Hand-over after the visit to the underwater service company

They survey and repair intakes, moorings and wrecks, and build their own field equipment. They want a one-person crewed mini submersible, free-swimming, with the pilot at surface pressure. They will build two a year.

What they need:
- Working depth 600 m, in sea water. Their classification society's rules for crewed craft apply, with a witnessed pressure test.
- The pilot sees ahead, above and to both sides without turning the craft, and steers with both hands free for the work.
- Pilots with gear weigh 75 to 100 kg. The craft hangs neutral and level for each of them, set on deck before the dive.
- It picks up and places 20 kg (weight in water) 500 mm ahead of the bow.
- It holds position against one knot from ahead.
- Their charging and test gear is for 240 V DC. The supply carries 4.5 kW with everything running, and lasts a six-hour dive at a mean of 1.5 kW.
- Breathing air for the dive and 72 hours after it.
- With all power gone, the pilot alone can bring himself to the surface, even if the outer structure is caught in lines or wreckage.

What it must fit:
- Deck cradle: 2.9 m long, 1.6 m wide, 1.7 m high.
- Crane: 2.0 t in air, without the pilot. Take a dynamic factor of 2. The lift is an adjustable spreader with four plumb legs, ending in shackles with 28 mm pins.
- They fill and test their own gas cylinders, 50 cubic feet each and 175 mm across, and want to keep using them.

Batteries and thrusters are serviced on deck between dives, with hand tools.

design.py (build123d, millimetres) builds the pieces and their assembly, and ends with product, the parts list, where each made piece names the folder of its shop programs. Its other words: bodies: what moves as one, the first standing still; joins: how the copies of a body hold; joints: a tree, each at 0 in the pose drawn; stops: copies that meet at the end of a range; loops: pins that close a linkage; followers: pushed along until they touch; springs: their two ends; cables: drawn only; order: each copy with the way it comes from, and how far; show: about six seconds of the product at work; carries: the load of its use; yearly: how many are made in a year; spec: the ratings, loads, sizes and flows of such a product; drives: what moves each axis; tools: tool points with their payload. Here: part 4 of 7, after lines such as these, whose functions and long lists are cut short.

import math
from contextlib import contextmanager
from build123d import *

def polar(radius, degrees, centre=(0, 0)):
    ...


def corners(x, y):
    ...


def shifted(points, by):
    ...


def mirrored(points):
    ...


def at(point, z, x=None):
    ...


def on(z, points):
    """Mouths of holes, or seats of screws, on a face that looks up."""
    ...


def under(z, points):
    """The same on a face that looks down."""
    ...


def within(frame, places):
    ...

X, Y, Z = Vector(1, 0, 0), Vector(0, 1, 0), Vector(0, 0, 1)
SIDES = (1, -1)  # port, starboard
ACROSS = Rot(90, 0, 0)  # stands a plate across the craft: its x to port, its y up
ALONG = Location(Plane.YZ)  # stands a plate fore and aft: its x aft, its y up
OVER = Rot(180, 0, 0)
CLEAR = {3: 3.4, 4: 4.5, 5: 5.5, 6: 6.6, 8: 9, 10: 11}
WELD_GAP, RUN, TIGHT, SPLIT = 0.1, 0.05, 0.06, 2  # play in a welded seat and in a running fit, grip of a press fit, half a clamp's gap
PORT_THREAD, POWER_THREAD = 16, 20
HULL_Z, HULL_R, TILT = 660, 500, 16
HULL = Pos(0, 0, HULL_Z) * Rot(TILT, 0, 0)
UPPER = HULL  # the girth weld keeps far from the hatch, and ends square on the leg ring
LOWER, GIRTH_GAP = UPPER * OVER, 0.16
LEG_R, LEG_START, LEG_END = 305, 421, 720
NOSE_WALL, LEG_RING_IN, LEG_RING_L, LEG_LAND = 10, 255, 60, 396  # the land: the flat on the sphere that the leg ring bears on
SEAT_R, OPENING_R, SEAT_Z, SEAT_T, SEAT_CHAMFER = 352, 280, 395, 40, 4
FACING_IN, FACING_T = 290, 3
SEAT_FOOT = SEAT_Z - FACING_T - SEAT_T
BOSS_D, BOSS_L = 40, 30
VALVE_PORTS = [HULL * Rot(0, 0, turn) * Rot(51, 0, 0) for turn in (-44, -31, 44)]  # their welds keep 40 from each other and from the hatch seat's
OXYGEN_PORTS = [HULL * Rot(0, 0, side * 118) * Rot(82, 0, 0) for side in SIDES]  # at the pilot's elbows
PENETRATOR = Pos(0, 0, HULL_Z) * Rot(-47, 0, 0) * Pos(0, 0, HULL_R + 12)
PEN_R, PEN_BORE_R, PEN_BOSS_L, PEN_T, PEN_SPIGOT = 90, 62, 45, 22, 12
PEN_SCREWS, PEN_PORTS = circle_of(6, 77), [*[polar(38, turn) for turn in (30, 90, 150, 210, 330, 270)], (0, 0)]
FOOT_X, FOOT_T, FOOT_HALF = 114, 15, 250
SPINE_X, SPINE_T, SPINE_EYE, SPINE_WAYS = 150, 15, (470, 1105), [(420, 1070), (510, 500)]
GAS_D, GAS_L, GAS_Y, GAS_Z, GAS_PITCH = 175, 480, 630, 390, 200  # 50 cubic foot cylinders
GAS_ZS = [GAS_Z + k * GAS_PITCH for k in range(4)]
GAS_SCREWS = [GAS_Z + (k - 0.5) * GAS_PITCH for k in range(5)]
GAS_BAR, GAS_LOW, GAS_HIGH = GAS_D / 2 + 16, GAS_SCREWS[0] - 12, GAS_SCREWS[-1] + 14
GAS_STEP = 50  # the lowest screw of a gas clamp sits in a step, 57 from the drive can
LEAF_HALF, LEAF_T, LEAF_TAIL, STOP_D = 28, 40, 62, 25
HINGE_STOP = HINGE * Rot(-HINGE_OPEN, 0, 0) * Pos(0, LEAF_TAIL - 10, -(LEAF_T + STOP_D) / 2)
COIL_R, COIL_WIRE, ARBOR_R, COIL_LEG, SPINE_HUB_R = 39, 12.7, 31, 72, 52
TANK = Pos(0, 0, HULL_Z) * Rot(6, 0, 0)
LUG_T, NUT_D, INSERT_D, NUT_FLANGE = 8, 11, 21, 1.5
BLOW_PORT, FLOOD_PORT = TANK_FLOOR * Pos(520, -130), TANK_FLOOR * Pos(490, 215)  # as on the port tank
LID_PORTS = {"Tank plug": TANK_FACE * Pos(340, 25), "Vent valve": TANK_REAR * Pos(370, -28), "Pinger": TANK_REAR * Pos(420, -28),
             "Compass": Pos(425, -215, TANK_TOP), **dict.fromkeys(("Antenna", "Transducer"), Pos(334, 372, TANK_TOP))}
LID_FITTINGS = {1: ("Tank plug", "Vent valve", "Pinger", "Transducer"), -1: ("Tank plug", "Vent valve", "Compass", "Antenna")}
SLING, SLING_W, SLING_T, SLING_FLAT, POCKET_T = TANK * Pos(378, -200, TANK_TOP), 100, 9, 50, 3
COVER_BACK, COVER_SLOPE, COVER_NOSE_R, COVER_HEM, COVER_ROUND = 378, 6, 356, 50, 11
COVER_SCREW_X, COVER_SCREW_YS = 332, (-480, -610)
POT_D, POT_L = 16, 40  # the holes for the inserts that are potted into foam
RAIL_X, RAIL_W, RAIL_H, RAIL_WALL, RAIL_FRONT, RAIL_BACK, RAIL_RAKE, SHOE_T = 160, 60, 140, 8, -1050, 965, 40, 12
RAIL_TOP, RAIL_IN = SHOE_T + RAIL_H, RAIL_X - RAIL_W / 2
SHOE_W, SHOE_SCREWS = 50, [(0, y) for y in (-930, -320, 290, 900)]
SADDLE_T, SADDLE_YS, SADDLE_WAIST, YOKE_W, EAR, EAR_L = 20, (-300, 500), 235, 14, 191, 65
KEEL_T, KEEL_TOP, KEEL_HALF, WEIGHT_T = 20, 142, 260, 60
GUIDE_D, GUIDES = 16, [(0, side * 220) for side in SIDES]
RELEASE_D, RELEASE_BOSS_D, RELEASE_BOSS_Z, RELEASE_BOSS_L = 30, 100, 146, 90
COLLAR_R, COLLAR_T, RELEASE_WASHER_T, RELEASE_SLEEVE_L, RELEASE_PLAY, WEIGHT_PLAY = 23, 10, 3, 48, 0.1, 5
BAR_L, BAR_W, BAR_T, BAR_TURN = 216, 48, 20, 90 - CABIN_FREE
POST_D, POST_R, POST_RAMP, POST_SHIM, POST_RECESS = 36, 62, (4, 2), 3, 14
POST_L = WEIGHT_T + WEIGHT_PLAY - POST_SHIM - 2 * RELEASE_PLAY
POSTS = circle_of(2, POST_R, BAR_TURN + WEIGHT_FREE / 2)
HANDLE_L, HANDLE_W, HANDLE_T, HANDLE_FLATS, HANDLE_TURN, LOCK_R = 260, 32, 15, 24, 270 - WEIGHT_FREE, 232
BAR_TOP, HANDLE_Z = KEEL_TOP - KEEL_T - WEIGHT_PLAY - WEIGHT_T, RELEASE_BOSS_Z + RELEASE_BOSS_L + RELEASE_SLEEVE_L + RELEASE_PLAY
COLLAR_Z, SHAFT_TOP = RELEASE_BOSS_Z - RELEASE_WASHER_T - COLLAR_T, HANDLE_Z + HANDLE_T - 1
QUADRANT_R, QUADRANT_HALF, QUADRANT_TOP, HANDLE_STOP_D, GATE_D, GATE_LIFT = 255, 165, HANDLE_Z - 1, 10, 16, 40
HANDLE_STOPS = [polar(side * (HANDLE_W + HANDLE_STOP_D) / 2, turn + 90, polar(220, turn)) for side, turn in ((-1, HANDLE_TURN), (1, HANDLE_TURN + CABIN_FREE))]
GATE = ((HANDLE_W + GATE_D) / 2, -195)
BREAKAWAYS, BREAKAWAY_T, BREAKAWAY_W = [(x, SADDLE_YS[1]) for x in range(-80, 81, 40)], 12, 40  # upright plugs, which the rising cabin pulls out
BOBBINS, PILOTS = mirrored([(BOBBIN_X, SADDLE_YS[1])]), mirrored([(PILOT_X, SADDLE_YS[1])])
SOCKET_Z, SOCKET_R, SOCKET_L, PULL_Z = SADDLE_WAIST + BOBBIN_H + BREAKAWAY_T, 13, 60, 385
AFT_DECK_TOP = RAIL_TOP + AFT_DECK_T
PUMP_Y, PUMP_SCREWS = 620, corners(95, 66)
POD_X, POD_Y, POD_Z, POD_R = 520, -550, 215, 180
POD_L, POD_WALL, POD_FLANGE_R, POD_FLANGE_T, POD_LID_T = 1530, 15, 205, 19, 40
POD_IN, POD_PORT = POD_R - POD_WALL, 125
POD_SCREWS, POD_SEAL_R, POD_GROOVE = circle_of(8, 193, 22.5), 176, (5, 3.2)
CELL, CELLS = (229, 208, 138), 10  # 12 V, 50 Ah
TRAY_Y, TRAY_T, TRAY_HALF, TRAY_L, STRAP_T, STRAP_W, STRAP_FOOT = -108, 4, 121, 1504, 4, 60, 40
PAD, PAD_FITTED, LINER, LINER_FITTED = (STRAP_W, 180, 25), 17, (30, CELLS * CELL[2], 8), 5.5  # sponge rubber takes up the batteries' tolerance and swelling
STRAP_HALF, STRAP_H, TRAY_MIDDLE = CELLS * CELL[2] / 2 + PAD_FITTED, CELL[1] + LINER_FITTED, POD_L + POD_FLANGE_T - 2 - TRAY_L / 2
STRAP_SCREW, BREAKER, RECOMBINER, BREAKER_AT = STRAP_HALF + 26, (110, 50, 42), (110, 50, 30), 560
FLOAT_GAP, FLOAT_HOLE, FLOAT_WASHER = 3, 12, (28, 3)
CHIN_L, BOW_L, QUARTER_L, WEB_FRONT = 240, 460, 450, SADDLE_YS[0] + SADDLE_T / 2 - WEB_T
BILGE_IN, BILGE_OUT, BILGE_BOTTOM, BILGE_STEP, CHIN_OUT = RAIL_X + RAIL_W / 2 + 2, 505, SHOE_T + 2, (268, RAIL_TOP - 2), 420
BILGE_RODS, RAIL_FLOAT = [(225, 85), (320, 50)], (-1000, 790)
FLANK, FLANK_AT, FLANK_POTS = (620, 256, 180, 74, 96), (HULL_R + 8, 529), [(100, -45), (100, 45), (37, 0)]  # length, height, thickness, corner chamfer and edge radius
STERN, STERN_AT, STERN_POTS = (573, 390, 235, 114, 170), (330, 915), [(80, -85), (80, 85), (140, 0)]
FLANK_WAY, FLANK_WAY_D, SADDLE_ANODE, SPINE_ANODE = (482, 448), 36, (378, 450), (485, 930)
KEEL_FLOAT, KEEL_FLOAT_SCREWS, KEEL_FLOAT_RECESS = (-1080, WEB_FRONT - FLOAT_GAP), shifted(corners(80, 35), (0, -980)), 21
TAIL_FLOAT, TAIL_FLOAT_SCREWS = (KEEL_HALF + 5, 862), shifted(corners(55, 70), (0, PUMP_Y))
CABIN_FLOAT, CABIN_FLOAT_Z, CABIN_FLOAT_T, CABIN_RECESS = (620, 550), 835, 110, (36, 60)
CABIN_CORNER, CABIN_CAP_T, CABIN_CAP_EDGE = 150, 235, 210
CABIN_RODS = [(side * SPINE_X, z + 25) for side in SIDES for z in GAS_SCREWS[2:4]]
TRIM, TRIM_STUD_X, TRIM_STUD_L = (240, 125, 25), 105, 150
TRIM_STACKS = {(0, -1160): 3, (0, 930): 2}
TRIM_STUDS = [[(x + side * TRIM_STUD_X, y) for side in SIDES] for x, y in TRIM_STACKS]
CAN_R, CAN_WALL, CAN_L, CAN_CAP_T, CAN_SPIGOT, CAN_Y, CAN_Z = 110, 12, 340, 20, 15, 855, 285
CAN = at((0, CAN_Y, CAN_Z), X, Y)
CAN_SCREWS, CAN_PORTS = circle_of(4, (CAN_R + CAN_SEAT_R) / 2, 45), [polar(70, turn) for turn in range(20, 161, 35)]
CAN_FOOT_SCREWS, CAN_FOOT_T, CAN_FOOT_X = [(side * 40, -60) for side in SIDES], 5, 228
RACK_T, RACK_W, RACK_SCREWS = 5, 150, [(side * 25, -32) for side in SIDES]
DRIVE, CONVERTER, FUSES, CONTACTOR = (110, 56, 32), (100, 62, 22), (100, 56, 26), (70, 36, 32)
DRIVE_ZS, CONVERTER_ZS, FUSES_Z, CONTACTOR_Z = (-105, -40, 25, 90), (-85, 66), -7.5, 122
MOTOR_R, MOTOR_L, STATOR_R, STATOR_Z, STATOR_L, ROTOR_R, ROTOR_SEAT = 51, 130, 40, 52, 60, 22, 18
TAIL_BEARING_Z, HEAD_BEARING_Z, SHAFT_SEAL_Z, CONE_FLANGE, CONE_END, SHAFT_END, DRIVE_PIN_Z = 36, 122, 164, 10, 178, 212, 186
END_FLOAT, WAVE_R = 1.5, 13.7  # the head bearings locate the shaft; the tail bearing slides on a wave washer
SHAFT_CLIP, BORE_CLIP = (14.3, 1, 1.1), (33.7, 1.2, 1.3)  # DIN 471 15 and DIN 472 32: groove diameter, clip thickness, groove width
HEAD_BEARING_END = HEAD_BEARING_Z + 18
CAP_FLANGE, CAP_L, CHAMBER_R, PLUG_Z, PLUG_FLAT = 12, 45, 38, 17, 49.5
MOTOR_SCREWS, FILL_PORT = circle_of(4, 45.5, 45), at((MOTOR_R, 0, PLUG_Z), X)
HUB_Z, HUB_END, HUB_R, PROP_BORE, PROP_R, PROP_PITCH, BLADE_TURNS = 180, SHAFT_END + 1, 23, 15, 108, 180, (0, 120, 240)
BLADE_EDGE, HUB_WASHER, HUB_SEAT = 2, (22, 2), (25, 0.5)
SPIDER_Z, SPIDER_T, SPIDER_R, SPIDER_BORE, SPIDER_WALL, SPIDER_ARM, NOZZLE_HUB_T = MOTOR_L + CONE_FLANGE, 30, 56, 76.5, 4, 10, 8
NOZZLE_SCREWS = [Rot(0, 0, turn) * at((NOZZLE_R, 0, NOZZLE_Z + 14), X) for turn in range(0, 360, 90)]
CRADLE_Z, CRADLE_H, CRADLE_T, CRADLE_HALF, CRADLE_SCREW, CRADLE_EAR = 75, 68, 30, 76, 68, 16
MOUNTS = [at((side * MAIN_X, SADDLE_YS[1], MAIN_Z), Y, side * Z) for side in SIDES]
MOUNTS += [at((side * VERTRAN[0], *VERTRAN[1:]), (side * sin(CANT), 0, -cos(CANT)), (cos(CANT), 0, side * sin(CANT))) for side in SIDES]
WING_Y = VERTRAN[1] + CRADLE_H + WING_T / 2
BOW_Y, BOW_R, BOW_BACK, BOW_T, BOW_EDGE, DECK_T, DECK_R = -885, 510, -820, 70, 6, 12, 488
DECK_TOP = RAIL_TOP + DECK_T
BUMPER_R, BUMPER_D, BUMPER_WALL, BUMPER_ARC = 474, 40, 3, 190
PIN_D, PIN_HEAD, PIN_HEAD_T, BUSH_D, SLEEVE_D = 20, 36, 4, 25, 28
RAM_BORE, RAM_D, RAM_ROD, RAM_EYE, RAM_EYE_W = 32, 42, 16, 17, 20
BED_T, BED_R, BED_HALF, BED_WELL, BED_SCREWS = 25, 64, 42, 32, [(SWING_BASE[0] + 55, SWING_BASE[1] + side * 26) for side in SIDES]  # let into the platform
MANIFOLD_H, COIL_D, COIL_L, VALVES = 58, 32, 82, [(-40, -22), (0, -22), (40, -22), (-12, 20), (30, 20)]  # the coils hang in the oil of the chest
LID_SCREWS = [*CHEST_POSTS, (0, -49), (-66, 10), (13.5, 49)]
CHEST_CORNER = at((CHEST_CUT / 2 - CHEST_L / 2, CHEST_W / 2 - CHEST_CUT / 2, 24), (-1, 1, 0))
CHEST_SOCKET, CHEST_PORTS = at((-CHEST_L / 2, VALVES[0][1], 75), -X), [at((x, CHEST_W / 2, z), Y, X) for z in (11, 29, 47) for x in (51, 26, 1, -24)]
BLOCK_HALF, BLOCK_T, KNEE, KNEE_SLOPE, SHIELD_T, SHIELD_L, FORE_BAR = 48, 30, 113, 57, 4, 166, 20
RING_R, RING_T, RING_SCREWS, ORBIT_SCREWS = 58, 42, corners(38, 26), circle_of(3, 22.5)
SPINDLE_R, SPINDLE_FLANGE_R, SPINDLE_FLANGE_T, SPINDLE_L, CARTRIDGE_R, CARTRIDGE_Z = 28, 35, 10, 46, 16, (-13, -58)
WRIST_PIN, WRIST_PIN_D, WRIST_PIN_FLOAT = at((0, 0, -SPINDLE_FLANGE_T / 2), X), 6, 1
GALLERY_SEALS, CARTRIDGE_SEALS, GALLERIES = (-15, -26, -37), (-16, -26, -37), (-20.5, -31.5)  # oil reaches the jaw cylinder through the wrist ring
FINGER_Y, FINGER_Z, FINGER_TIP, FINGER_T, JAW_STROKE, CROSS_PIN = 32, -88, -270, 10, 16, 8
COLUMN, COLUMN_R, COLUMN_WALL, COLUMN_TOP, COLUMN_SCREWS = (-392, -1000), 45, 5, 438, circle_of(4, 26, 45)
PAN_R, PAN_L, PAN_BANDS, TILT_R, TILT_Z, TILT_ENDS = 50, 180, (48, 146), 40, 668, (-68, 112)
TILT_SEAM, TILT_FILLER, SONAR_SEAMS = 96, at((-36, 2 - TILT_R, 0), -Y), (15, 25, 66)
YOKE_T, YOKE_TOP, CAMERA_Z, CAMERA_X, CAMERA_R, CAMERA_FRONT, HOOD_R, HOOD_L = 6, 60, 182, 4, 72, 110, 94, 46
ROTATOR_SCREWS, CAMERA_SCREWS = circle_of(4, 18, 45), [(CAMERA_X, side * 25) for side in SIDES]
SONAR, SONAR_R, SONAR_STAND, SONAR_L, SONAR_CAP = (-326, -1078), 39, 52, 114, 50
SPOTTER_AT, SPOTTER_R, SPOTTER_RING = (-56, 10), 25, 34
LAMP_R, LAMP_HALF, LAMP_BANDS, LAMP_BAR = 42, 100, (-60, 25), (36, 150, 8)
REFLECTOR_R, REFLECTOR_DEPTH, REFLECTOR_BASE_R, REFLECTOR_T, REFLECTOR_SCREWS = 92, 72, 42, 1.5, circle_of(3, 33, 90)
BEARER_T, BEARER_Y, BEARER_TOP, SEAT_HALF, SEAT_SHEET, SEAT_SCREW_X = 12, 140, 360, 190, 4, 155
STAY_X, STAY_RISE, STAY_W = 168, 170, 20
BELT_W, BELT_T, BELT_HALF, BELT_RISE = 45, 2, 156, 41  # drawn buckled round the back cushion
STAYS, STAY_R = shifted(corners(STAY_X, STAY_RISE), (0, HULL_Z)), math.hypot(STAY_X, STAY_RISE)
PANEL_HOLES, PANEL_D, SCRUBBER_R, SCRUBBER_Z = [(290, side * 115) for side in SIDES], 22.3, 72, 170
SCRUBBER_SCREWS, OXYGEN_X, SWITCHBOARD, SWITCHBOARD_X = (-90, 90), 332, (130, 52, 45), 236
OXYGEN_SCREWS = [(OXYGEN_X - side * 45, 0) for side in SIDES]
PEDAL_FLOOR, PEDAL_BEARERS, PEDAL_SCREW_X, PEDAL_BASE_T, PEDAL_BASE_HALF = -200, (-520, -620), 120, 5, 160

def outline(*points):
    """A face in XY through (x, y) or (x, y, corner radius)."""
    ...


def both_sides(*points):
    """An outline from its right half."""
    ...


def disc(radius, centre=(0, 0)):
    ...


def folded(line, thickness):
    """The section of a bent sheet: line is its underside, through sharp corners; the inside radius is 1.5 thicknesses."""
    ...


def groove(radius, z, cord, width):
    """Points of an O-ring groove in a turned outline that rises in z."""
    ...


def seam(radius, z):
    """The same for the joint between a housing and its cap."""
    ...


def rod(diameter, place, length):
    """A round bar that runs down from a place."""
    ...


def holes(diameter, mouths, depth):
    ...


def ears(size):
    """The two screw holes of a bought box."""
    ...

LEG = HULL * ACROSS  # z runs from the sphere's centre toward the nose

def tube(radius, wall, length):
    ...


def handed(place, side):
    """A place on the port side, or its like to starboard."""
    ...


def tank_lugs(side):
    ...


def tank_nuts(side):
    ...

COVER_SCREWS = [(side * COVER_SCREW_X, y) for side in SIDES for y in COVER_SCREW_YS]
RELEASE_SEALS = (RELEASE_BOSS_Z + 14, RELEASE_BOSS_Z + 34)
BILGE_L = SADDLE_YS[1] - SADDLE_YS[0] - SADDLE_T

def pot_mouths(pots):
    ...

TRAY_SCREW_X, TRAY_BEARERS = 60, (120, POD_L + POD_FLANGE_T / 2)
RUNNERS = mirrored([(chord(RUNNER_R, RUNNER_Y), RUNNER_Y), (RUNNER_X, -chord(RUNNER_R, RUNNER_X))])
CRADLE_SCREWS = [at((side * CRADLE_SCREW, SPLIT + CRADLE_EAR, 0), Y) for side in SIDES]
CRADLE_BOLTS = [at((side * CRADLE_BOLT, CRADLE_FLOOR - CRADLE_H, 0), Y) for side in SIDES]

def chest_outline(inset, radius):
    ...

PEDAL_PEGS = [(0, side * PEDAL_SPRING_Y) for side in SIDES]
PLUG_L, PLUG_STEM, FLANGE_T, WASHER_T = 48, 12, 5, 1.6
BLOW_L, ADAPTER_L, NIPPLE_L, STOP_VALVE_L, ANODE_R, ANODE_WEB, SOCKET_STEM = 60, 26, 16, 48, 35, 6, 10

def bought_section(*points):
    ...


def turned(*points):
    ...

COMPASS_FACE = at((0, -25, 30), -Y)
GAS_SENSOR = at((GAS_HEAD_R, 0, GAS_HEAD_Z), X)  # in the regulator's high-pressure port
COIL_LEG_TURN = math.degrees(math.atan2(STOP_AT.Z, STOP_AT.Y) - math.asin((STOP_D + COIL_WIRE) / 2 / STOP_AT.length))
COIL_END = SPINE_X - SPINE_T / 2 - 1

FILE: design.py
def make_hatch_spring(side):
    """One leg enters the leaf; the other lies on the hinge stop."""
    start, way = LEAF_HALF + 1, Vector(0, *polar(1, COIL_LEG_TURN))
    with BuildPart() as p:
        add(tube(COIL_R + COIL_WIRE / 2, COIL_WIRE, COIL_END - start).moved(at((side * start, 0, 0), side * X)))
        add(rod(COIL_WIRE - 0.2, at((side * (start + 5), -COIL_R, 0), side * X), 28))
        add(rod(COIL_WIRE, at(way * COIL_LEG + X * side * (COIL_END - COIL_WIRE), way), COIL_LEG - COIL_R))
    return p.part


def make_sling():
    """Folded in four; the folds rise out of the pocket."""
    with BuildPart() as p:
        with BuildSketch(Plane.XZ):
            add(outline((0, 0, 8), (SLING_FLAT + 36, 0, 3), (SLING_FLAT + 36, SLING_T, 3), (SLING_FLAT + 12, SLING_T), (SLING_FLAT, 4 * SLING_T), (0, 4 * SLING_T, 8)))
            for start, turn, length in (((SLING_FLAT + 4, SLING_T + 2), 33, 88), ((SLING_FLAT - 4, 3 * SLING_T - 2), 40, 74)):
                with Locations(Pos(*start) * Rot(0, 0, turn)):
                    SlotCenterPoint((length / 2, 0), (length, 0), 2 * SLING_T + 4)
                    SlotCenterPoint((length / 2 + 15, 0), (length, 0), 4, mode=Mode.SUBTRACT)
        extrude(amount=SLING_W / 2, both=True)
    return p.part


def make_sling_pocket():
    half, top = SLING_W / 2, 4 * SLING_T
    with BuildPart() as p:
        extrude(Plane.YZ * both_sides((half, top), (half, 0), (half + 18, 0), (half + 18, POCKET_T), (half + POCKET_T, POCKET_T, 3), (half + POCKET_T, top + POCKET_T, POCKET_T)), SLING_FLAT - 12)
    return p.part


def make_box(size):
    """A unit with a screw flange at each end."""
    with BuildPart() as p:
        with BuildSketch():
            RectangleRounded(size[0], size[1], 4)
        extrude(amount=size[2])
        with BuildSketch():
            RectangleRounded(size[0] + 26, min(size[1], 30), 3)
        extrude(amount=FLANGE_T)
        holes(CLEAR[5], on(FLANGE_T, ears(size)), FLANGE_T)
    return p.part


def make_battery():
    with BuildPart() as p:
        Box(CELL[0], CELL[2], CELL[1], align=(Align.CENTER, Align.CENTER, Align.MIN))
        with Locations(*[(side * 100, 0, CELL[1]) for side in SIDES]):
            Box(60, 60, 30, mode=Mode.SUBTRACT)
        with Locations(*[(side * 88, 0, CELL[1] - 10) for side in SIDES]):
            Cylinder(8, 10)
    return p.part


def make_power_pack():
    with BuildPart() as p:
        revolve(at((0, 0, 56), X) * bought_section((0, -200), (42, -200, 4), (42, -110), (54, -110, 4), (54, 170, 4), (0, 170)), Axis((0, 0, 56), X))
        with Locations(*[(side * PUMP_SCREWS[0][0], 0, 0) for side in SIDES]):
            Box(28, 156, 8, align=(Align.CENTER, Align.CENTER, Align.MIN))
            Box(28, 70, 30, align=(Align.CENTER, Align.CENTER, Align.MIN))
        holes(CLEAR[8], on(8, PUMP_SCREWS), 8)
    return p.part


def make_valve_stack():
    with BuildPart() as p:
        extrude(chest_outline(0, 10), MANIFOLD_H)
        add([rod(COIL_D, place, COIL_L) for place in on(0, VALVES)])
        holes(CLEAR[6], on(MANIFOLD_H, LID_SCREWS), MANIFOLD_H)
        holes(10, CHEST_PORTS, PLUG_STEM + 2)
        holes(PORT_THREAD, [CHEST_CORNER], PLUG_STEM + 2)
    return p.part


def make_stator():
    return turned((ROTOR_R + 1, 0), (STATOR_R, 0), (STATOR_R, STATOR_L - 8), (STATOR_R - 4, STATOR_L - 8), (STATOR_R - 4, STATOR_L, 3), (ROTOR_R + 1, STATOR_L, 3))


def make_rotor():
    return tube(ROTOR_R, ROTOR_R - ROTOR_SEAT / 2, STATOR_L - 2)


def make_diaphragm():
    return turned((40.5, 0.3), (40.5, -1.2), (26.5, -1.2), (26.5, -15), (0, -15), (0, -13), (25, -13), (25, 0.3))


def make_diaphragm_spring():
    return tube(15, 2, 17)


def make_ram_barrel(shut, stroke):
    start = RAM_EYE + 13
    with BuildPart() as p:
        revolve(bought_section((0, start), (RAM_D / 2, start, 3), (RAM_D / 2, shut - 42, 3), (RAM_ROD / 2 + 0.02, shut - 42), (RAM_ROD / 2 + 0.02, 70 + stroke), (RAM_BORE / 2, 70 + stroke), (RAM_BORE / 2, 44), (0, 44)), Axis.Z)
        Cylinder(RAM_EYE, RAM_EYE_W, rotation=(90, 0, 0))
        Box(2 * RAM_EYE - 6, RAM_EYE_W, start + 1, align=(Align.CENTER, Align.CENTER, Align.MIN))
        add([rod(14, at((RAM_D / 2 + 12, 0, z), X), 14) for z in (*RAM_PORTS, RAM_GLAND)] + [rod(6, Pos(RAM_D / 2 + 6, 0, RAM_GLAND), RAM_GLAND - RAM_PORTS[0])])
        holes(PIN_D + RUN, [at((0, RAM_EYE_W / 2, 0), Y)], RAM_EYE_W)
    return p.part


RAM_PORTS, RAM_GLAND = (62, 80), 200  # both hoses come to the check valves at the base; a pipe leads on to the rod end


def make_ram_rod(shut):
    piston = 44 - shut
    with BuildPart() as p:
        revolve(bought_section((0, piston), (RAM_BORE / 2 - 0.02, piston), (RAM_BORE / 2 - 0.02, piston + 26), (RAM_ROD / 2, piston + 26), (RAM_ROD / 2, -12), (0, -12)), Axis.Z)
        Cylinder(RAM_EYE, RAM_EYE_W, rotation=(90, 0, 0))
        holes(PIN_D + RUN, [at((0, RAM_EYE_W / 2, 0), Y)], RAM_EYE_W)
    return p.part


def make_wrist_motor():
    with BuildPart() as p:
        revolve(bought_section((8.05, -3), (15.75, -3), (15.75, 0), (31.5, 0), (31.5, 50), (30, 50), (30, 64), (31.5, 64), (31.5, 88, 4), (0, 88), (0, 40), (8.05, 40)), Axis.Z)
        holes(6, under(0, ORBIT_SCREWS), 12)
    return p.part


def make_wrist_motor_shaft():
    """The spindle's pin floats endwise in its slot, so that the wrist ring alone places the hand and takes its thrust."""
    with BuildPart() as p:
        revolve(bought_section((0, -BLOCK_T - 12), (7.5, -BLOCK_T - 12), (7.99, -BLOCK_T - 11), (7.99, 39.9), (0, 39.9)), Axis.Z)
        with BuildSketch(Plane.YZ.shift_origin((0, 0, WRIST_PIN.position.Z - BLOCK_T))):
            SlotOverall(WRIST_PIN_D + WRIST_PIN_FLOAT, WRIST_PIN_D, rotation=90)
        extrude(amount=8, both=True, mode=Mode.SUBTRACT)
    return p.part


PISTON_Z = CARTRIDGE_Z[0] - 10


def make_jaw_cylinder():
    """Three O-rings part its two feed grooves from each other and from the sea."""
    (top, bottom), r = CARTRIDGE_Z, CARTRIDGE_R - 0.02
    grooves = sorted([(z, 1.5, 2) for z in CARTRIDGE_SEALS] + [(z, 1, 3) for z in GALLERIES])
    return turned((6.02, bottom), (r, bottom), *[point for one in grooves for point in groove(r, *one)], (r, top - 0.8), (r - 0.5, top), (0, top),
                  (0, PISTON_Z), (12.5, PISTON_Z), (12.5, PISTON_Z - 10 - JAW_STROKE), (6.02, PISTON_Z - 10 - JAW_STROKE))


def make_jaw_rod():
    eye = FINGER_Z + JAW_STROKE / 2
    with BuildPart() as p:
        revolve(bought_section((0, PISTON_Z), (12.48, PISTON_Z), (12.48, PISTON_Z - 10), (6, PISTON_Z - 10), (6, eye + 8), (5, eye + 5), (0, eye + 5)), Axis.Z)
        add(rod(18, at((6, 0, eye), X), 12))
        holes(CROSS_PIN - 0.04, [at((6, 0, eye), X)], 12)  # a press fit
    return p.part


def make_pan_base():
    with BuildPart() as p:
        revolve(bought_section((0, 0), (PAN_R, 0, 2), (PAN_R, PAN_L, 3), (20.05, PAN_L), (20.05, PAN_L - 50), (0, PAN_L - 50)), Axis.Z)
        holes(6, under(0, COLUMN_SCREWS), 14)
    return p.part


def make_pan_head():
    neck = COLUMN_TOP + PAN_L - TILT_Z
    with BuildPart() as p:
        revolve(bought_section((0, neck - 49.9), (20, neck - 49.9), (20, neck + 0.1), (PAN_R - 2, neck + 0.1), (PAN_R - 2, neck + 16, 6), (TILT_R - 4, neck + 30), (0, neck + 30)), Axis.Z)
        revolve(at((0, 0, 0), X) * bought_section((0, TILT_ENDS[0]), (TILT_R, TILT_ENDS[0], 4), *seam(TILT_R, TILT_SEAM), (TILT_R, TILT_ENDS[1], 2), (0, TILT_ENDS[1])), Axis.X)
        holes(30.1, [at((TILT_ENDS[1], 0, 0), X)], 50)
        holes(17, [TILT_FILLER * Pos(0, 0, 2)], 2)
        holes(8, [TILT_FILLER], 18)
    return p.part


def make_tilt_shaft():
    with BuildPart() as p:
        revolve(bought_section((0, -59.9), (15, -59.9), (15, -9.9), (34, -9.9), (34, 0), (0, 0)), Axis.Z)
        holes(6, on(0, ROTATOR_SCREWS), 9)
    return p.part


CAMERA_AXIS = at((0, -CAMERA_FRONT, CAMERA_Z - YOKE_TOP), -Y, X)


def make_camera():
    with BuildPart() as p:
        revolve(CAMERA_AXIS * bought_section((0, -205), (CAMERA_R - 14, -205, 8), (CAMERA_R, -175, 20), (CAMERA_R, 0), (0, 0)), Axis(CAMERA_AXIS.position, Y))
        Box(60, 80, CAMERA_Z - YOKE_TOP - 55, align=(Align.CENTER, Align.CENTER, Align.MIN))
        holes(8, under(0, shifted(CAMERA_SCREWS, (-CAMERA_X, 0))), 16)
    return p.part


def make_camera_bezel():
    return turned((48, 0), (CAMERA_R - 1, 0), (CAMERA_R - 1, 16, 2), (63, 16, 2), (63, 9), (60, 9), (60, 13, 1), (55, 13, 1), (54, 8), (51, 8), (48, 5))


def make_lens(radius):
    return turned((0, 0), (radius, 0), (radius, 0.5 * radius, 0.45 * radius), (0, 0.55 * radius))


def make_spotter():
    return turned((0, -110), (SPOTTER_R, -110, 4), (SPOTTER_R, -25), (SPOTTER_R + 3, -25), (SPOTTER_R + 3, 6, 2), (21, 6), (21, 0), (0, 0))


def make_clamp_lever():
    with BuildPart() as p:
        revolve(bought_section((0, 0), (9, 0), (9, 22, 3), (0, 22)), Axis.Z)
        extrude(Pos(0, 0, 12) * outline((0, -7), (0, 7), (88, 4, 3), (88, -4, 3)), 7)
        holes(8, [OVER], 18)
    return p.part


def make_sonar():
    with BuildPart() as p:
        revolve(bought_section((0, 0), (SONAR_R, 0, 2), *[point for z in SONAR_SEAMS for point in seam(SONAR_R, z)], (SONAR_R, SONAR_L - 22), (SONAR_R - 3, SONAR_L - 20), (SONAR_R - 3, SONAR_L), (0, SONAR_L)), Axis.Z)
        holes(8, [OVER], 18)
    return p.part


def make_sonar_head():
    return turned((0, 0), (SONAR_R - 2, 0), (SONAR_R - 2, SONAR_CAP, 5), (0, SONAR_CAP))


def make_lamp():
    with BuildPart() as p:
        revolve(bought_section((0, -LAMP_HALF - 14), (14, -LAMP_HALF - 14), (14, -LAMP_HALF), (LAMP_R, -LAMP_HALF, 4), (LAMP_R, LAMP_HALF), (0, LAMP_HALF)), Axis.Z)
        holes(4, on(LAMP_HALF, REFLECTOR_SCREWS), 10)
    return p.part


def make_lamp_glass():
    return turned((0, 0), (24, 0), (24, 56, 23), (0, 56))


def band(plan, screw_at):
    with BuildPart() as p:
        extrude(Face(plan.outer_wire().offset_2d(1)) - plan, 7, both=True)
        add(rod(9, screw_at, 24))
    return p.part


def make_lamp_band():
    low, touch = -LAMP_R - LAMP_BAR[2], polar(LAMP_R, -58)
    plan = (disc(LAMP_R) + both_sides(touch, (LAMP_BAR[0] / 2, low))).face()
    return band(plan, at((-LAMP_R - 5, 12, 0), Y))


def make_column_band():
    return band(disc(PAN_R), at((12, PAN_R + 5, 0), X))


def make_harness_belt():
    """Its end plates lie under the screws of the back stays."""
    line = [(-STAY_X - 10, 0), (-BELT_HALF, 0), (-BELT_HALF, BELT_RISE), (BELT_HALF, BELT_RISE), (BELT_HALF, 0), (STAY_X + 10, 0)]
    with BuildPart() as p:
        extrude(folded(line, BELT_T), BELT_W / 2, both=True)
        with Locations((0, 0, BELT_RISE)):
            Box(60, BELT_W - 4, 9, align=(Align.CENTER, Align.CENTER, Align.MIN))
        holes(CLEAR[6], on(BELT_T, [(side * STAY_X, 0) for side in SIDES]), BELT_T)
    return p.part


def make_cushion(width, length):
    with BuildPart() as p:
        Box(width, length, 40, align=(Align.CENTER, Align.CENTER, Align.MIN))
        fillet(p.edges().filter_by(Axis.Z) + p.edges().group_by(Axis.Z)[-1], 18)
    return p.part


def make_scrubber():
    with BuildPart() as p:
        revolve(at((SCRUBBER_R + 10, 0, 0), Y) * bought_section((0, -145), (SCRUBBER_R, -145, 4), (SCRUBBER_R, 105), (SCRUBBER_R - 12, 112), (SCRUBBER_R - 12, 145), (45, 145), (45, 135), (0, 135)), Axis((SCRUBBER_R + 10, 0, 0), Y))
        with Locations(*[(12, y, 0) for y in SCRUBBER_SCREWS]):
            Box(24, 26, 36)
        holes(8, [at((0, y, 0), -X) for y in SCRUBBER_SCREWS], 14)
    return p.part


def make_oxygen_panel():
    with BuildPart() as p:
        Box(130, 130, 60, align=(Align.CENTER, Align.CENTER, Align.MIN))
        with Locations((22, 32, 66), (22, -32, 66)):
            Cylinder(26, 14)
        with Locations((-36, 0, 68)):
            Cylinder(16, 18)
        holes(6, under(0, shifted(OXYGEN_SCREWS, (-OXYGEN_X, 0))), 12)
    return p.part


def make_breaker_panel():
    with BuildPart() as p:
        add(make_box(SWITCHBOARD))
        add([rod(5, Pos(16 * (k - 3), 0, SWITCHBOARD[2] + 16), 16) for k in range(7)])
    return p.part


def control(*body):
    """A part for a 22 mm panel hole."""
    return turned((0, -16), (11, -16), (11, 0), *body)


def make_stop_button():
    return control((15, 0), (15, 14), (10, 14), (10, 22), (21, 22), (21, 34, 8), (0, 36))


def make_main_switch():
    return control((24, 0), (24, 10, 3), (13, 12), (11, 34, 4), (0, 34))


def make_joystick():
    return control((26, 0), (26, 8), (7, 34), (7, 50), (16, 58), (18, 115, 14), (0, 115))


def make_display():
    with BuildPart() as p:
        add(control((16, 0), (16, 6), (8, 8), (8, 60), (0, 60)))
        with Locations((0, 0, 100)):
            Box(130, 24, 90)
    return p.part


# ---- Where each copy sits, what holds it, and in which order it goes on
PLACES, BODIES, JOINS, STEPS, CARRIER = {}, {"chassis": []}, [], [[]], ["chassis"]


def toward(place, way=Z):
    return Vector((place * Pos(way)).position - place.position)


def copy(piece, place, body=None, **joins):
    PLACES.setdefault(piece, []).append(place)
    name = f"{piece}-{len(PLACES[piece])}"
    BODIES.setdefault(body or CARRIER[-1], []).append(name)
    JOINS.extend([name, other, kind] for kind, others in joins.items() for other in ([others] if isinstance(others, str) else others))
    return name


def step(names, way, travel):
    """way: where it comes from, or a list of moves from its place outward."""
    moves = {"path": way} if isinstance(way, list) else {"from": way, "travel": travel}
    STEPS[-1].append({"put": names, **(moves if STEPS[-1] else {})})
    return names


def fit(piece, place, way=None, travel=150, body=None, **joins):
    """One copy; without a way it comes down its own z."""
    return step([copy(piece, place, body, **joins)], way or toward(place), travel)[0]


def screws(piece, seats, body=None, past=()):
    """Screws, nuts or fittings; those that come from one side go in at one step. past: their further way out of the hull."""
    sides = {}
    for seat in seats:
        sides.setdefault(tuple(round(v, 4) for v in toward(seat)), []).append(copy(piece, seat, body))
    length = float(piece.rpartition("x")[2]) if piece[-1].isdigit() and "x" in piece[-5:] else 20
    return [name for way, names in sides.items() for name in step(names, [Vector(way) * (length + 10), *past] if past else way, length + 10)]


@contextmanager
def group(name, way, travel=400, body=None):
    """What is built aside first."""
    STEPS.append([])
    CARRIER.append(body or CARRIER[-1])
    yield
    CARRIER.pop()
    steps = STEPS.pop()
    STEPS[-1].append({"group": name, "steps": steps})
    step(["@" + name], way, travel) if len(STEPS[-1]) > 1 else STEPS[-1].append({"put": ["@" + name]})


def o_ring(bore, cord, place, way=None, **joins):
    return fit(f"O-ring {bore:g}x{cord:g}", place, way, 70, **joins)


def bearing(number, place, way, turning, standing):
    return step([copy(f"Bearing {number} inner", place, turning), copy(f"Bearing {number} outer", place, standing)], way, 110)


def capped_pin(piece, head, length):
    fit(piece, head, travel=length + 10)
    fit("Pin cap", head * Pos(0, 0, -length) * OVER, travel=20)
    screws("Button screw M8x16", [head * Pos(0, 0, -length - PIN_HEAD_T) * OVER])


def box_studs(sheet, thickness, size, places):
    """Pressed in from behind, flush with the sheet's far face."""
    step([copy("Stud M5x18", place * ear, press=sheet) for place in places for ear in on(-thickness, ears(size))], -toward(places[0]), 25)


def boxed(piece, size, place, fastener="Lock nut M5"):
    fit(piece, place, travel=110)
    screws(fastener, within(place, on(FLANGE_T, ears(size))))


def fit_chassis():
    keel = fit("Keel", Pos(0, 0, KEEL_TOP - KEEL_T))
    for guide in GUIDES:
        fit("Dowel 16x50", Pos(*guide, KEEL_TOP) * OVER, press=keel)
    rails = [fit("Rail", Pos(side * RAIL_X, 0, SHOE_T + RAIL_H / 2), side * X, weld=keel) for side in SIDES]
    for piece, y in zip(("Fore saddle", "Aft saddle"), SADDLE_YS):
        fit(piece, Pos(0, y, 0) * ACROSS, Z, weld=rails)
    fit("Aft deck", Pos(0, 0, RAIL_TOP), weld=rails)
    deck = fit("Bow deck", Pos(0, 0, RAIL_TOP), weld=rails)
    fit("Bumper", Pos(0, BOW_Y, RAIL_TOP - BUMPER_D / 2) * Rot(0, 0, 270 - BUMPER_ARC / 2), -Z, weld=deck)
    for side, rail in zip(SIDES, rails):
        fit("Rail float", Pos(side * RAIL_X, sum(RAIL_FLOAT) / 2, SHOE_T + RAIL_WALL), Y, RAIL_BACK - RAIL_FLOAT[0] + 10, glue=rail)
        fit("Lifting lug", Pos(side * RAIL_X, 0, 0) * ALONG, Y, weld=rail)
        fit("Skid", Pos(side * RAIL_X, 0, 0), -Z)
        screws("Countersunk screw M6x20", under(0, shifted(SHOE_SCREWS, (side * RAIL_X, 0))))
    shim = KEEL_TOP - KEEL_T - POST_SHIM
    step([copy("Post shim", place) for place in on(shim, POSTS)], -Z, 20)
    step([copy("Keel post", place) for place in on(shim - POST_L, POSTS)], -Z, 80)
    screws("Cap screw M8x70", under(shim - POST_L + POST_RECESS, POSTS))
    screws("Bobbin", on(SADDLE_WAIST, BOBBINS))
    with group("socket bar", Z):
        fit("Socket bar", Pos(0, SADDLE_YS[1], SOCKET_Z - BREAKAWAY_T))
        screws("Breakaway socket", on(SOCKET_Z, BREAKAWAYS))
        step([copy("Pilot pin", place) for place in on(SOCKET_Z, PILOTS)], Z, 20)
        screws("Cap screw M8x25", under(SOCKET_Z - BREAKAWAY_T, PILOTS))
    screws("Cap screw M8x20", on(SOCKET_Z, BOBBINS))


def pot(core, mouths):
    step([copy("Potted insert", mouth, glue=core) for mouth in mouths], toward(mouths[0]), POT_L + 10)


def float_nuts(points, y, way, travel=20):
    step([copy("Float washer", at((x, y, z), way)) for x, z in points], way, travel)
    step([copy("Lock nut M8", at((x, y, z), way) * Pos(0, 0, FLOAT_WASHER[1])) for x, z in points], way, travel)


def tie_rods(points, front, back, nuts=True):
    """From aft, with a nut at each end; without nuts their front ends are screwed in."""
    length = round(back - front + 30)
    step([copy(f"Tie rod M8x{length}", at((x, back + 15, z), Y)) for x, z in points], Y, length + 10)
    float_nuts(points, back, Y, CABIN_RECESS[1] + 10)
    if nuts:
        float_nuts(points, front, -Y)


def anodes(seats, past=()):
    for seat in seats:
        fit("Anode", seat, [toward(seat) * 40, *past])
    screws("Cap screw M8x20", [seat * Pos(0, 0, ANODE_WEB) for seat in seats], past=past and [toward(seats[0]) * 10, *past])


SADDLE_FACES = [(y - SADDLE_T / 2, y + SADDLE_T / 2) for y in SADDLE_YS]


def fit_low_floats():
    bow, back = WEB_FRONT - BOW_L, SADDLE_FACES[1][1] + QUARTER_L
    for side in SIDES:
        for piece, start, length in (("Bow", bow, BOW_L), ("Chin", bow - CHIN_L, CHIN_L), ("Bilge", SADDLE_FACES[0][1], BILGE_L), ("Quarter", SADDLE_FACES[1][1], QUARTER_L)):
            fit(f"{piece} float", Pos(0, start + length / 2, 0) * Rot(0, 0, 90 - 90 * side) * ACROSS, -Z if piece == "Chin" else side * X, 400)
    tie_rods(mirrored(BILGE_RODS), bow - CHIN_L, back)
    for piece, bolts in (("Keel float", KEEL_FLOAT_SCREWS), ("Tail float", TAIL_FLOAT_SCREWS)):
        fit(piece, Pos(0, 0, BILGE_BOTTOM), -Z)
        seats = under(BILGE_BOTTOM + KEEL_FLOAT_RECESS, bolts)
        step([copy("Float washer", seat) for seat in seats], -Z, 40)
        screws("Cap screw M8x130", [seat * Pos(0, 0, FLOAT_WASHER[1]) for seat in seats])


def fit_sponson(piece, side, centre, front, pots):
    place = at((side * centre[0], front + NUT_FLANGE, centre[1]), side * X, Y)
    with group(f"{piece.lower()} {side}", side * X):
        pot(fit(piece, place), within(place, pot_mouths(pots)))
    return shifted([(side * out, up) for out, up in pots], (side * centre[0], centre[1]))


def fit_high_floats():
    (fore, behind_fore), (aft, behind_aft) = SADDLE_FACES
    anodes([at((x, aft, z), -Y) for x, z in mirrored([SADDLE_ANODE])], [Z * 700])
    fit_thruster(0)
    fit_thruster(1)
    for side in SIDES:
        seats = fit_sponson("Stern float", side, STERN_AT, behind_aft, STERN_POTS)
        screws("Cap screw M8x40", [at((x, aft, z), -Y) for x, z in seats])
        seats = fit_sponson("Flank float", side, FLANK_AT, behind_fore + BOW_T - BED_T, FLANK_POTS)
        step([copy("Bed spacer", at((x, behind_fore, z), Y)) for x, z in seats], side * X, 250)
        screws("Countersunk screw M8x80", [at((x, fore, z), -Y) for x, z in seats])


def fit_trim():
    for (centre, count), studs in zip(TRIM_STACKS.items(), TRIM_STUDS):
        screws(f"Tie rod M8x{TRIM_STUD_L}", under(DECK_TOP - TRIM_STUD_L, studs))
        for k in range(1, count + 1):
            fit("Trim plate", Pos(*centre, RAIL_TOP - k * TRIM[2]), -Z)
        seats = under(RAIL_TOP - count * TRIM[2], studs)
        step([copy("Float washer", seat) for seat in seats], -Z, TRIM_STUD_L)
        step([copy("Lock nut M8", seat * Pos(0, 0, FLOAT_WASHER[1])) for seat in seats], -Z, TRIM_STUD_L)

def fit_pod(side, pod, k):
    tray, lid = pod * Pos(0, TRAY_Y, TRAY_MIDDLE) * Rot(-90, 0, 0), pod * Pos(0, 0, POD_L + POD_FLANGE_T + POD_LID_T)
    strap = tray * Pos(0, 0, TRAY_T) * Rot(0, 0, -90)
    with group(f"pod {k}", side * X, 500):
        shell = fit("Pod tube", pod)
        front_bearer = fit("Tray bearer", pod * Pos(0, 0, TRAY_BEARERS[0]), -Y, weld=shell)
        runners = [fit("Tray runner", place, Y, POD_L, weld=front_bearer) for place in within(pod, on(TRAY_BEARERS[0] + BEARER_T / 2, RUNNERS))]
        fit("Pod nose", pod * OVER, weld=shell)
        for end in SIDES:
            fit("Pod stop", pod * Pos(0, 0, SADDLE_YS[1] - POD_Y + end * (SADDLE_T + BEARER_T + 1) / 2) * Rot(0, 0, -45 * side), Z - side * X, 40, weld=shell)
        flange = fit("Pod flange", pod * Pos(0, 0, POD_L), weld=shell)
        fit("Tray bearer", pod * Pos(0, 0, TRAY_BEARERS[1]), weld=[flange, *runners])
        with group(f"battery {k}", Y, TRAY_L + 30):
            feet, (breaker, recombiner) = mirrored([(STRAP_SCREW, 0)]), within(strap, on(STRAP_H + STRAP_T, mirrored([(BREAKER_AT, 0)])))
            pan = fit("Battery tray", tray)
            for end in SIDES:
                fit("Battery liner", tray * at((end * (CELL[0] / 2 + LINER_FITTED), 0, 26), -end * X, Z), travel=20, glue=pan)
            for n in range(CELLS):
                fit("Battery", tray * Pos(0, (n - (CELLS - 1) / 2) * CELL[2], TRAY_T), travel=CELL[1] + 10)
            with group(f"strap {k}", Z, 230):
                bow = fit("Battery strap", strap)
                box_studs(bow, STRAP_T, BREAKER, [breaker, recombiner])
                fit("Battery liner", strap * Pos(0, 0, STRAP_H) * Rot(0, 0, 90) * OVER, travel=20, glue=bow)
                for end in SIDES:
                    fit("Battery pad", strap * at((end * STRAP_HALF, 0, CELL[1] / 2), -end * X, Y), travel=30, glue=bow)
            screws("Button screw M6x16", within(strap, under(-TRAY_T, feet)))
            screws("Lock nut M6", within(strap, on(STRAP_T, feet)))
            boxed("Pod breaker", BREAKER, breaker)
            boxed("Recombiner", RECOMBINER, recombiner)
        screws("Cap screw M6x16", within(tray, on(TRAY_T, [(end * TRAY_SCREW_X, TRAY_MIDDLE - TRAY_BEARERS[1]) for end in SIDES])))
        with group(f"pod lid {k}", Y):
            fit("Pod lid", lid * Rot(0, 180, 0))
            screws("Power connector", [lid * Pos(0, POD_PORT, 0)])
            screws("Purge plug", [lid * Pos(-POD_PORT, 0, 0)])
            screws("Relief valve", [lid * Pos(0, -POD_PORT, 0)])
            o_ring(2 * POD_SEAL_R, 4, lid * Pos(0, 0, POD_GROOVE[1] / 2 - POD_LID_T), -Y)
        screws("Cap screw M8x55", within(lid, on(0, POD_SCREWS)))
    for y in SADDLE_YS:
        yoke = Pos(side * POD_X, y, POD_Z) * Rot(0, 0, 90 - 90 * side) * ACROSS
        fit("Pod yoke", yoke, side * X, 250, clamp=shell)
        screws("Cap screw M10x90", [yoke * at((EAR_L, end * EAR, 0), X) for end in SIDES])
    JOINS.extend([shell, saddle, "clamp"] for saddle in ("Fore saddle-1", "Aft saddle-1"))


CAN_CAPS = [CAN * Rot(0, 90 - 90 * side, 0) * Pos(0, 0, CAN_L / 2) for side in SIDES]
CAN_PLUGS = [within(cap, on(CAN_CAP_T, CAN_PORTS)) for cap in CAN_CAPS]
RACK = Pos(0, CAN_Y, CAN_Z)


def fit_drive_can():
    with group("drive can", Z):
        with group("drive rack", X):
            cap = fit("Can cap", CAN_CAPS[0])
            o_ring(194, 3.5, CAN_CAPS[0] * Pos(0, 0, -CAN_SPIGOT / 2), -X, press=cap)  # both rings are only stretched into their grooves
            rack = fit("Drive rack", RACK, -X)
            screws("Cap screw M6x16", [RACK * at((CAN_L / 2 - CAN_SPIGOT - RACK_T, y, z), -X) for y, z in RACK_SCREWS])
            drives = [RACK * Pos(x, 0, RACK_T) * Rot(0, 0, 90) for x in DRIVE_ZS]
            *converters, fuses, contactor = [RACK * Pos(x, 0, 0) * Rot(0, 0, 90) * OVER for x in (*CONVERTER_ZS, FUSES_Z, CONTACTOR_Z)]
            box_studs(rack, RACK_T, DRIVE, drives)
            box_studs(rack, RACK_T, CONVERTER, converters)
            box_studs(rack, RACK_T, FUSES, [fuses])
            box_studs(rack, RACK_T, CONTACTOR, [contactor])
            boxed("Fuse block", FUSES, fuses)
            boxed("Drive contactor", CONTACTOR, contactor)
            for place in drives:
                boxed("Motor drive", DRIVE, place)
            for piece, place in zip(("Converter 24 V", "Converter 12 V"), converters):
                boxed(piece, CONVERTER, place)
        fit("Can tube", CAN * Pos(0, 0, -CAN_L / 2), -X, CAN_L + 20)
        with group("can end", -X):
            cap = fit("Can cap", CAN_CAPS[1])
            o_ring(194, 3.5, CAN_CAPS[1] * Pos(0, 0, -CAN_SPIGOT / 2), X, press=cap)
        for side, cap, plugs in zip(SIDES, CAN_CAPS, CAN_PLUGS):
            screws("Cap screw M5x30", within(cap, on(CAN_CAP_T, CAN_SCREWS)))
            screws("Connector", plugs[1:-1])
            screws("Power connector", [plugs[0], plugs[-1]])
            fit("Can foot", Pos(0, CAN_Y, AFT_DECK_TOP) * Rot(0, 0, 90 - 90 * side), side * X)
            screws("Cap screw M8x16", within(cap, on(CAN_CAP_T + CAN_FOOT_T, CAN_FOOT_SCREWS)))
    screws("Cap screw M8x16", on(AFT_DECK_TOP + CAN_FOOT_T, shifted(corners(CAN_FOOT_X, 40), (0, CAN_Y))))
    fit("Power pack", Pos(0, PUMP_Y, AFT_DECK_TOP))
    screws("Cap screw M8x20", on(AFT_DECK_TOP + 8, shifted(PUMP_SCREWS, (0, PUMP_Y))))


THRUSTERS = ("port main", "starboard main", "port vertran", "starboard vertran")
MOTORS = [mount * Pos(0, 0, -CRADLE_Z) for mount in MOUNTS]
MOTOR_PLUG = at((0, PLUG_FLAT, PLUG_Z), Y)


def fit_thruster(k):
    name, mount, motor, carrier = THRUSTERS[k], MOUNTS[k], MOTORS[k], CARRIER[-1]
    aft, out = toward(motor), toward(motor, Y)
    cradle = fit("Thruster cradle", mount, out)
    screws("Cap screw M8x25", within(mount, CRADLE_BOLTS))
    with group(name, out, 250):
        housing = fit("Motor housing", motor)
        fit("Stator", motor * Pos(0, 0, STATOR_Z), glue=housing)
        fit("Wave washer", motor * Pos(0, 0, TAIL_BEARING_Z - END_FLOAT))
        with group(f"{name} cartridge", aft, 200):
            with group(f"{name} shaft", aft, 200, name):
                shaft = fit("Motor shaft", motor)
                heads = [bearing(6002, place, aft, name, carrier) for place in within(motor, [Pos(0, 0, HEAD_BEARING_Z + z) for z in (0, 9)])]
                fit("Shaft circlip", motor * Pos(0, 0, HEAD_BEARING_END), travel=80, snap=shaft)
            with group(f"{name} cone", aft, 120):
                cone = fit("Motor cone", motor)
                fit("Shaft seal", motor * Pos(0, 0, SHAFT_SEAL_Z + 7) * OVER, aft, press=cone)
                o_ring(75.5, 2.5, motor * Pos(0, 0, MOTOR_L - 7), -aft)
            fit("Bore circlip", motor * Pos(0, 0, HEAD_BEARING_Z - BORE_CLIP[1]), -aft, 100, snap=cone)
            fit("Rotor", motor * Pos(0, 0, STATOR_Z + 2), -aft, body=name, glue=shaft)
            tail = bearing(6001, motor * Pos(0, 0, TAIL_BEARING_Z), -aft, name, carrier)
        JOINS.extend([*[[outer, cone, "press"] for _, outer in heads], *[[inner, shaft, "press"] for inner, _ in (tail, *heads)]])
        fit("Dowel 4x30", motor * at((-15, 0, DRIVE_PIN_Z), X), travel=60, body=name, press=shaft)
        with group(f"{name} nozzle", aft, 150):
            fit("Nozzle spider", motor)
            fit("Nozzle", motor, travel=60)
            screws("Countersunk screw M4x25", within(motor, NOZZLE_SCREWS))
        screws("Cap screw M5x30", within(motor, on(SPIDER_Z + NOZZLE_HUB_T, MOTOR_SCREWS)))
        fit("Propeller", motor, body=name)
        fit("Hub washer", motor * Pos(0, 0, HUB_END - HUB_SEAT[1]), travel=20, body=name)
        screws("Cap screw M6x12", [motor * Pos(0, 0, HUB_END - HUB_SEAT[1] + HUB_WASHER[1])], name)
        step([copy("Diaphragm", motor), copy("Diaphragm spring", motor * Pos(0, 0, -32))], -aft, 50)
        fit("Motor cap", motor, -aft)
        screws("Cap screw M5x25", within(motor, under(-CAP_FLANGE, MOTOR_SCREWS)))
        screws("Connector", [motor * MOTOR_PLUG])
        screws("Set screw M8x10", [motor * FILL_PORT])  # plugs the oil filler, with thread sealant
    JOINS.append([cradle, housing, "clamp"])
    fit("Thruster clamp", mount, out, clamp=housing)
    screws("Cap screw M8x35", within(mount, CRADLE_SCREWS))


HULL_UP, HULL_AFT = toward(HULL), toward(HULL, Y)
PEN_PLUGS = within(PENETRATOR, on(PEN_T, PEN_PORTS))
HULL_VALVES, OXYGEN_INLETS = ([port * Pos(0, 0, HULL_R + 8) for port in ports] for ports in (VALVE_PORTS, OXYGEN_PORTS))
GAS_PLACES = [at((0, GAS_Y, z), (X, -X)[k % 2], Z) for k, z in enumerate(GAS_ZS)]
INSIDE = Pos(0, 0, -BOSS_L) * OVER  # the other end of a port boss


def fit_hull():
    lower = fit("Lower shell", LOWER)
    fit("Release boss", Pos(0, 0, RELEASE_BOSS_Z), -Z, weld=lower)
    for side in SIDES:
        fit("Hull foot", Pos(side * FOOT_X, 0, 0) * ALONG, -Z, weld=lower)
        fit("Seat bearer", Pos(0, side * BEARER_Y, HULL_Z) * ACROSS, Z, 700, weld=lower)
    fit("Quadrant", Pos(0, 0, QUADRANT_TOP - BEARER_T), weld="Seat bearer-2")
    upper = fit("Upper shell", UPPER, weld=lower)
    for x, z in STAYS:
        fit("Back stay", Pos(0, 0, HULL_Z) * Rot(0, math.degrees(math.atan2(x, z - HULL_Z)), 0) * ALONG, [Y * -100, Vector(-x, 0, HULL_Z - z), HULL_UP * 1000], weld=upper if z > HULL_Z else lower)
    ring = fit("Leg ring", LEG * Pos(0, 0, LEG_START - LEG_RING_L), weld=[lower, upper])
    leg = fit("Leg tube", LEG * Pos(0, 0, LEG_START), weld=ring)
    for y in PEDAL_BEARERS:
        fit("Pedal bearer", HULL * Pos(0, y, 0) * ACROSS, travel=300, weld=leg)
    fit("Nose", HULL * Pos(0, -LEG_END, 0) * ACROSS, weld=leg)
    seat = fit("Hatch seat", HULL * Pos(0, 0, SEAT_FOOT), weld=upper)
    fit("Seat facing", HULL * Pos(0, 0, SEAT_Z - FACING_T), weld=seat)
    fit("Penetrator seat", PENETRATOR, weld=upper)
    for place in HULL_VALVES + OXYGEN_INLETS:
        fit("Port boss", place, weld=upper)
    spines = [fit("Spine", Pos(side * SPINE_X, 0, 0) * ALONG, Y + Z / 2, 300, weld=upper) for side in SIDES]
    fit("Hinge stop", HINGE_STOP * Rot(0, 90, 0), X, 350, weld=spines)
    fit("Plug bar", Pos(0, SADDLE_YS[1], PULL_Z), -Z, weld=spines)
    for side in SIDES:
        fit("Port wing" if side > 0 else "Starboard wing", Pos(0, WING_Y, 0) * Rot(0, 0, 90 - 90 * side) * ACROSS, side * X, weld=upper)
        for y in COVER_SCREW_YS:
            fit("Cover lug", HULL * Pos(side * COVER_SCREW_X, y, COVER_HEM - NUT_FLANGE - LUG_T) * Rot(0, 0, 90 - 90 * side), side * X, weld=leg)
        for lug in within(TANK, tank_lugs(side)):
            fit("Tank lug", lug * Pos(0, 0, NUT_FLANGE), toward(lug, X), weld=upper)


def tank_port(side, mouth):
    return TANK * handed(mouth, side) * Pos(0, 0, NUT_FLANGE)


def fit_port(side, mouth, skin):
    fit("Port insert", TANK * handed(mouth, side), travel=40, crimp=skin)
    return tank_port(side, mouth)


def fit_tank(side, name):
    seats = within(TANK, tank_nuts(side))
    with group(f"{name.lower()} tank", side * X):
        tub = fit(f"{name} tank", TANK)
        step([copy("Rivet nut", seat, crimp=tub) for seat in seats], toward(seats[0]), 40)
        screws("Blow valve", [fit_port(side, BLOW_PORT, tub)])
        lid = fit(f"{name} tank lid", TANK, glue=tub)
        for piece in LID_FITTINGS[side]:
            seat = fit_port(side, LID_PORTS[piece], lid)
            step([copy(piece, seat), *([copy("Compass cap", seat * COMPASS_FACE)] if piece == "Compass" else [])], toward(seat), 30)
    screws("Cap screw M8x25", [seat * Pos(0, 0, NUT_FLANGE + LUG_T) for seat in seats])
    return lid


def fit_cabin_outside():
    with group("penetrator", toward(PENETRATOR)):
        fit("Penetrator plate", PENETRATOR)
        o_ring(119, 3, PENETRATOR * Pos(0, 0, -PEN_SPIGOT / 2), -toward(PENETRATOR))
        screws("Connector", PEN_PLUGS[:6])
        screws("Depth sensor", PEN_PLUGS[6:])
    screws("Cap screw M8x35", within(PENETRATOR, on(PEN_T, PEN_SCREWS)))
    screws("Hull valve", HULL_VALVES[:1])
    screws("Cabin vent", HULL_VALVES[1:2])
    screws("Port screen", HULL_VALVES[2:])
    screws("Check valve", OXYGEN_INLETS)
    screws("Breakaway plug", under(PULL_Z, BREAKAWAYS))
    with group("bow cover", -HULL_AFT, 700):
        core = fit("Cover core", HULL)
        pot(core, within(HULL, under(COVER_HEM, COVER_SCREWS)))
        fit("Bow cover", HULL, glue=core)
    screws("Button screw M8x20", within(HULL, under(COVER_HEM - NUT_FLANGE - LUG_T, COVER_SCREWS)))
    lid, _ = fit_tank(1, "Port"), fit_tank(-1, "Starboard")
    fit("Lifting sling", SLING, rests=lid)
    fit("Sling pocket", SLING, glue=lid)
    gas = [fit("Air cylinder" if z < GAS_ZS[2] else "Oxygen cylinder", place, Y, clamp=["Spine-1", "Spine-2"]) for place, z in zip(GAS_PLACES, GAS_ZS)]
    screws("Air sensor", [place * GAS_SENSOR for place in GAS_PLACES[:2]])
    for side in SIDES:
        fit("Gas clamp", Pos(side * SPINE_X, GAS_Y, 0) * ALONG, Y, clamp=gas)
        screws("Cap screw M8x120", [at((side * SPINE_X, GAS_Y + GAS_BAR, z), Y) for z in GAS_SCREWS[1:]])
        screws("Cap screw M8x65", [at((side * SPINE_X, GAS_Y + GAS_STEP, GAS_SCREWS[0]), Y)])
    front = at((0, GAS_Y + GAS_BAR, CABIN_FLOAT_Z), Y, -X)
    with group("cabin float", Y):
        fit("Cabin float cap", front * Pos(0, 0, CABIN_FLOAT_T), glue=fit("Cabin float", front))
    tie_rods(CABIN_RODS, GAS_Y + GAS_BAR, GAS_Y + GAS_BAR + CABIN_FLOAT_T + CABIN_CAP_T - CABIN_RECESS[1], nuts=False)
    anodes([at((side * (SPINE_X + SPINE_T / 2), *SPINE_ANODE), side * X) for side in SIDES])
    fit_thruster(2)
    fit_thruster(3)


HANDLE = Rot(0, 0, HANDLE_TURN)
LOCK = HANDLE * Pos(LOCK_R, 0, HANDLE_Z + HANDLE_T)


def fit_release():
    fit("Drop weight", Pos(0, 0, BAR_TOP), -Z, body="drop weight")
    with group("release shaft", -Z, 300, "release"):
        shaft = fit("Release shaft", HANDLE)
        fit("Release bar", Pos(0, 0, BAR_TOP - BAR_T) * Rot(0, 0, BAR_TURN), -Z, weld=shaft)
        fit("Release washer", Pos(0, 0, COLLAR_Z + COLLAR_T), travel=180)
        for z in RELEASE_SEALS:
            o_ring(25, 3, Pos(0, 0, z))
    fit("Release sleeve", Pos(0, 0, RELEASE_BOSS_Z + RELEASE_BOSS_L), travel=80, body="release")
    fit("Release handle", HANDLE * Pos(0, 0, HANDLE_Z), [Z * 20, toward(HANDLE, -X) * 122, Z * 800], body="release")
    fit("Release cap", Pos(0, 0, HANDLE_Z + HANDLE_T), body="release")
    fit("Release screw", Pos(0, 0, HANDLE_Z + HANDLE_T + COLLAR_T), travel=50, body="release")
    step([copy("Plunger", LOCK, "release"), copy("Plunger pin", LOCK, "lock pin")], Z, 700)
    for stop in HANDLE_STOPS:
        fit("Dowel 10x28", Pos(*stop, QUADRANT_TOP - BEARER_T), travel=60, press="Quadrant-1")
    fit("Gate pin", Pos(*GATE, QUADRANT_TOP), travel=700, body="gate pin")


def spring_pegs(face, thickness):
    """Two seats on a sheet's face hold the ends of a pedal's springs."""
    step([copy("Spring seat", place) for place in within(face, on(0, PEDAL_PEGS))], toward(face), 40)
    screws("Button screw M6x12", within(face, under(-thickness, PEDAL_PEGS)))
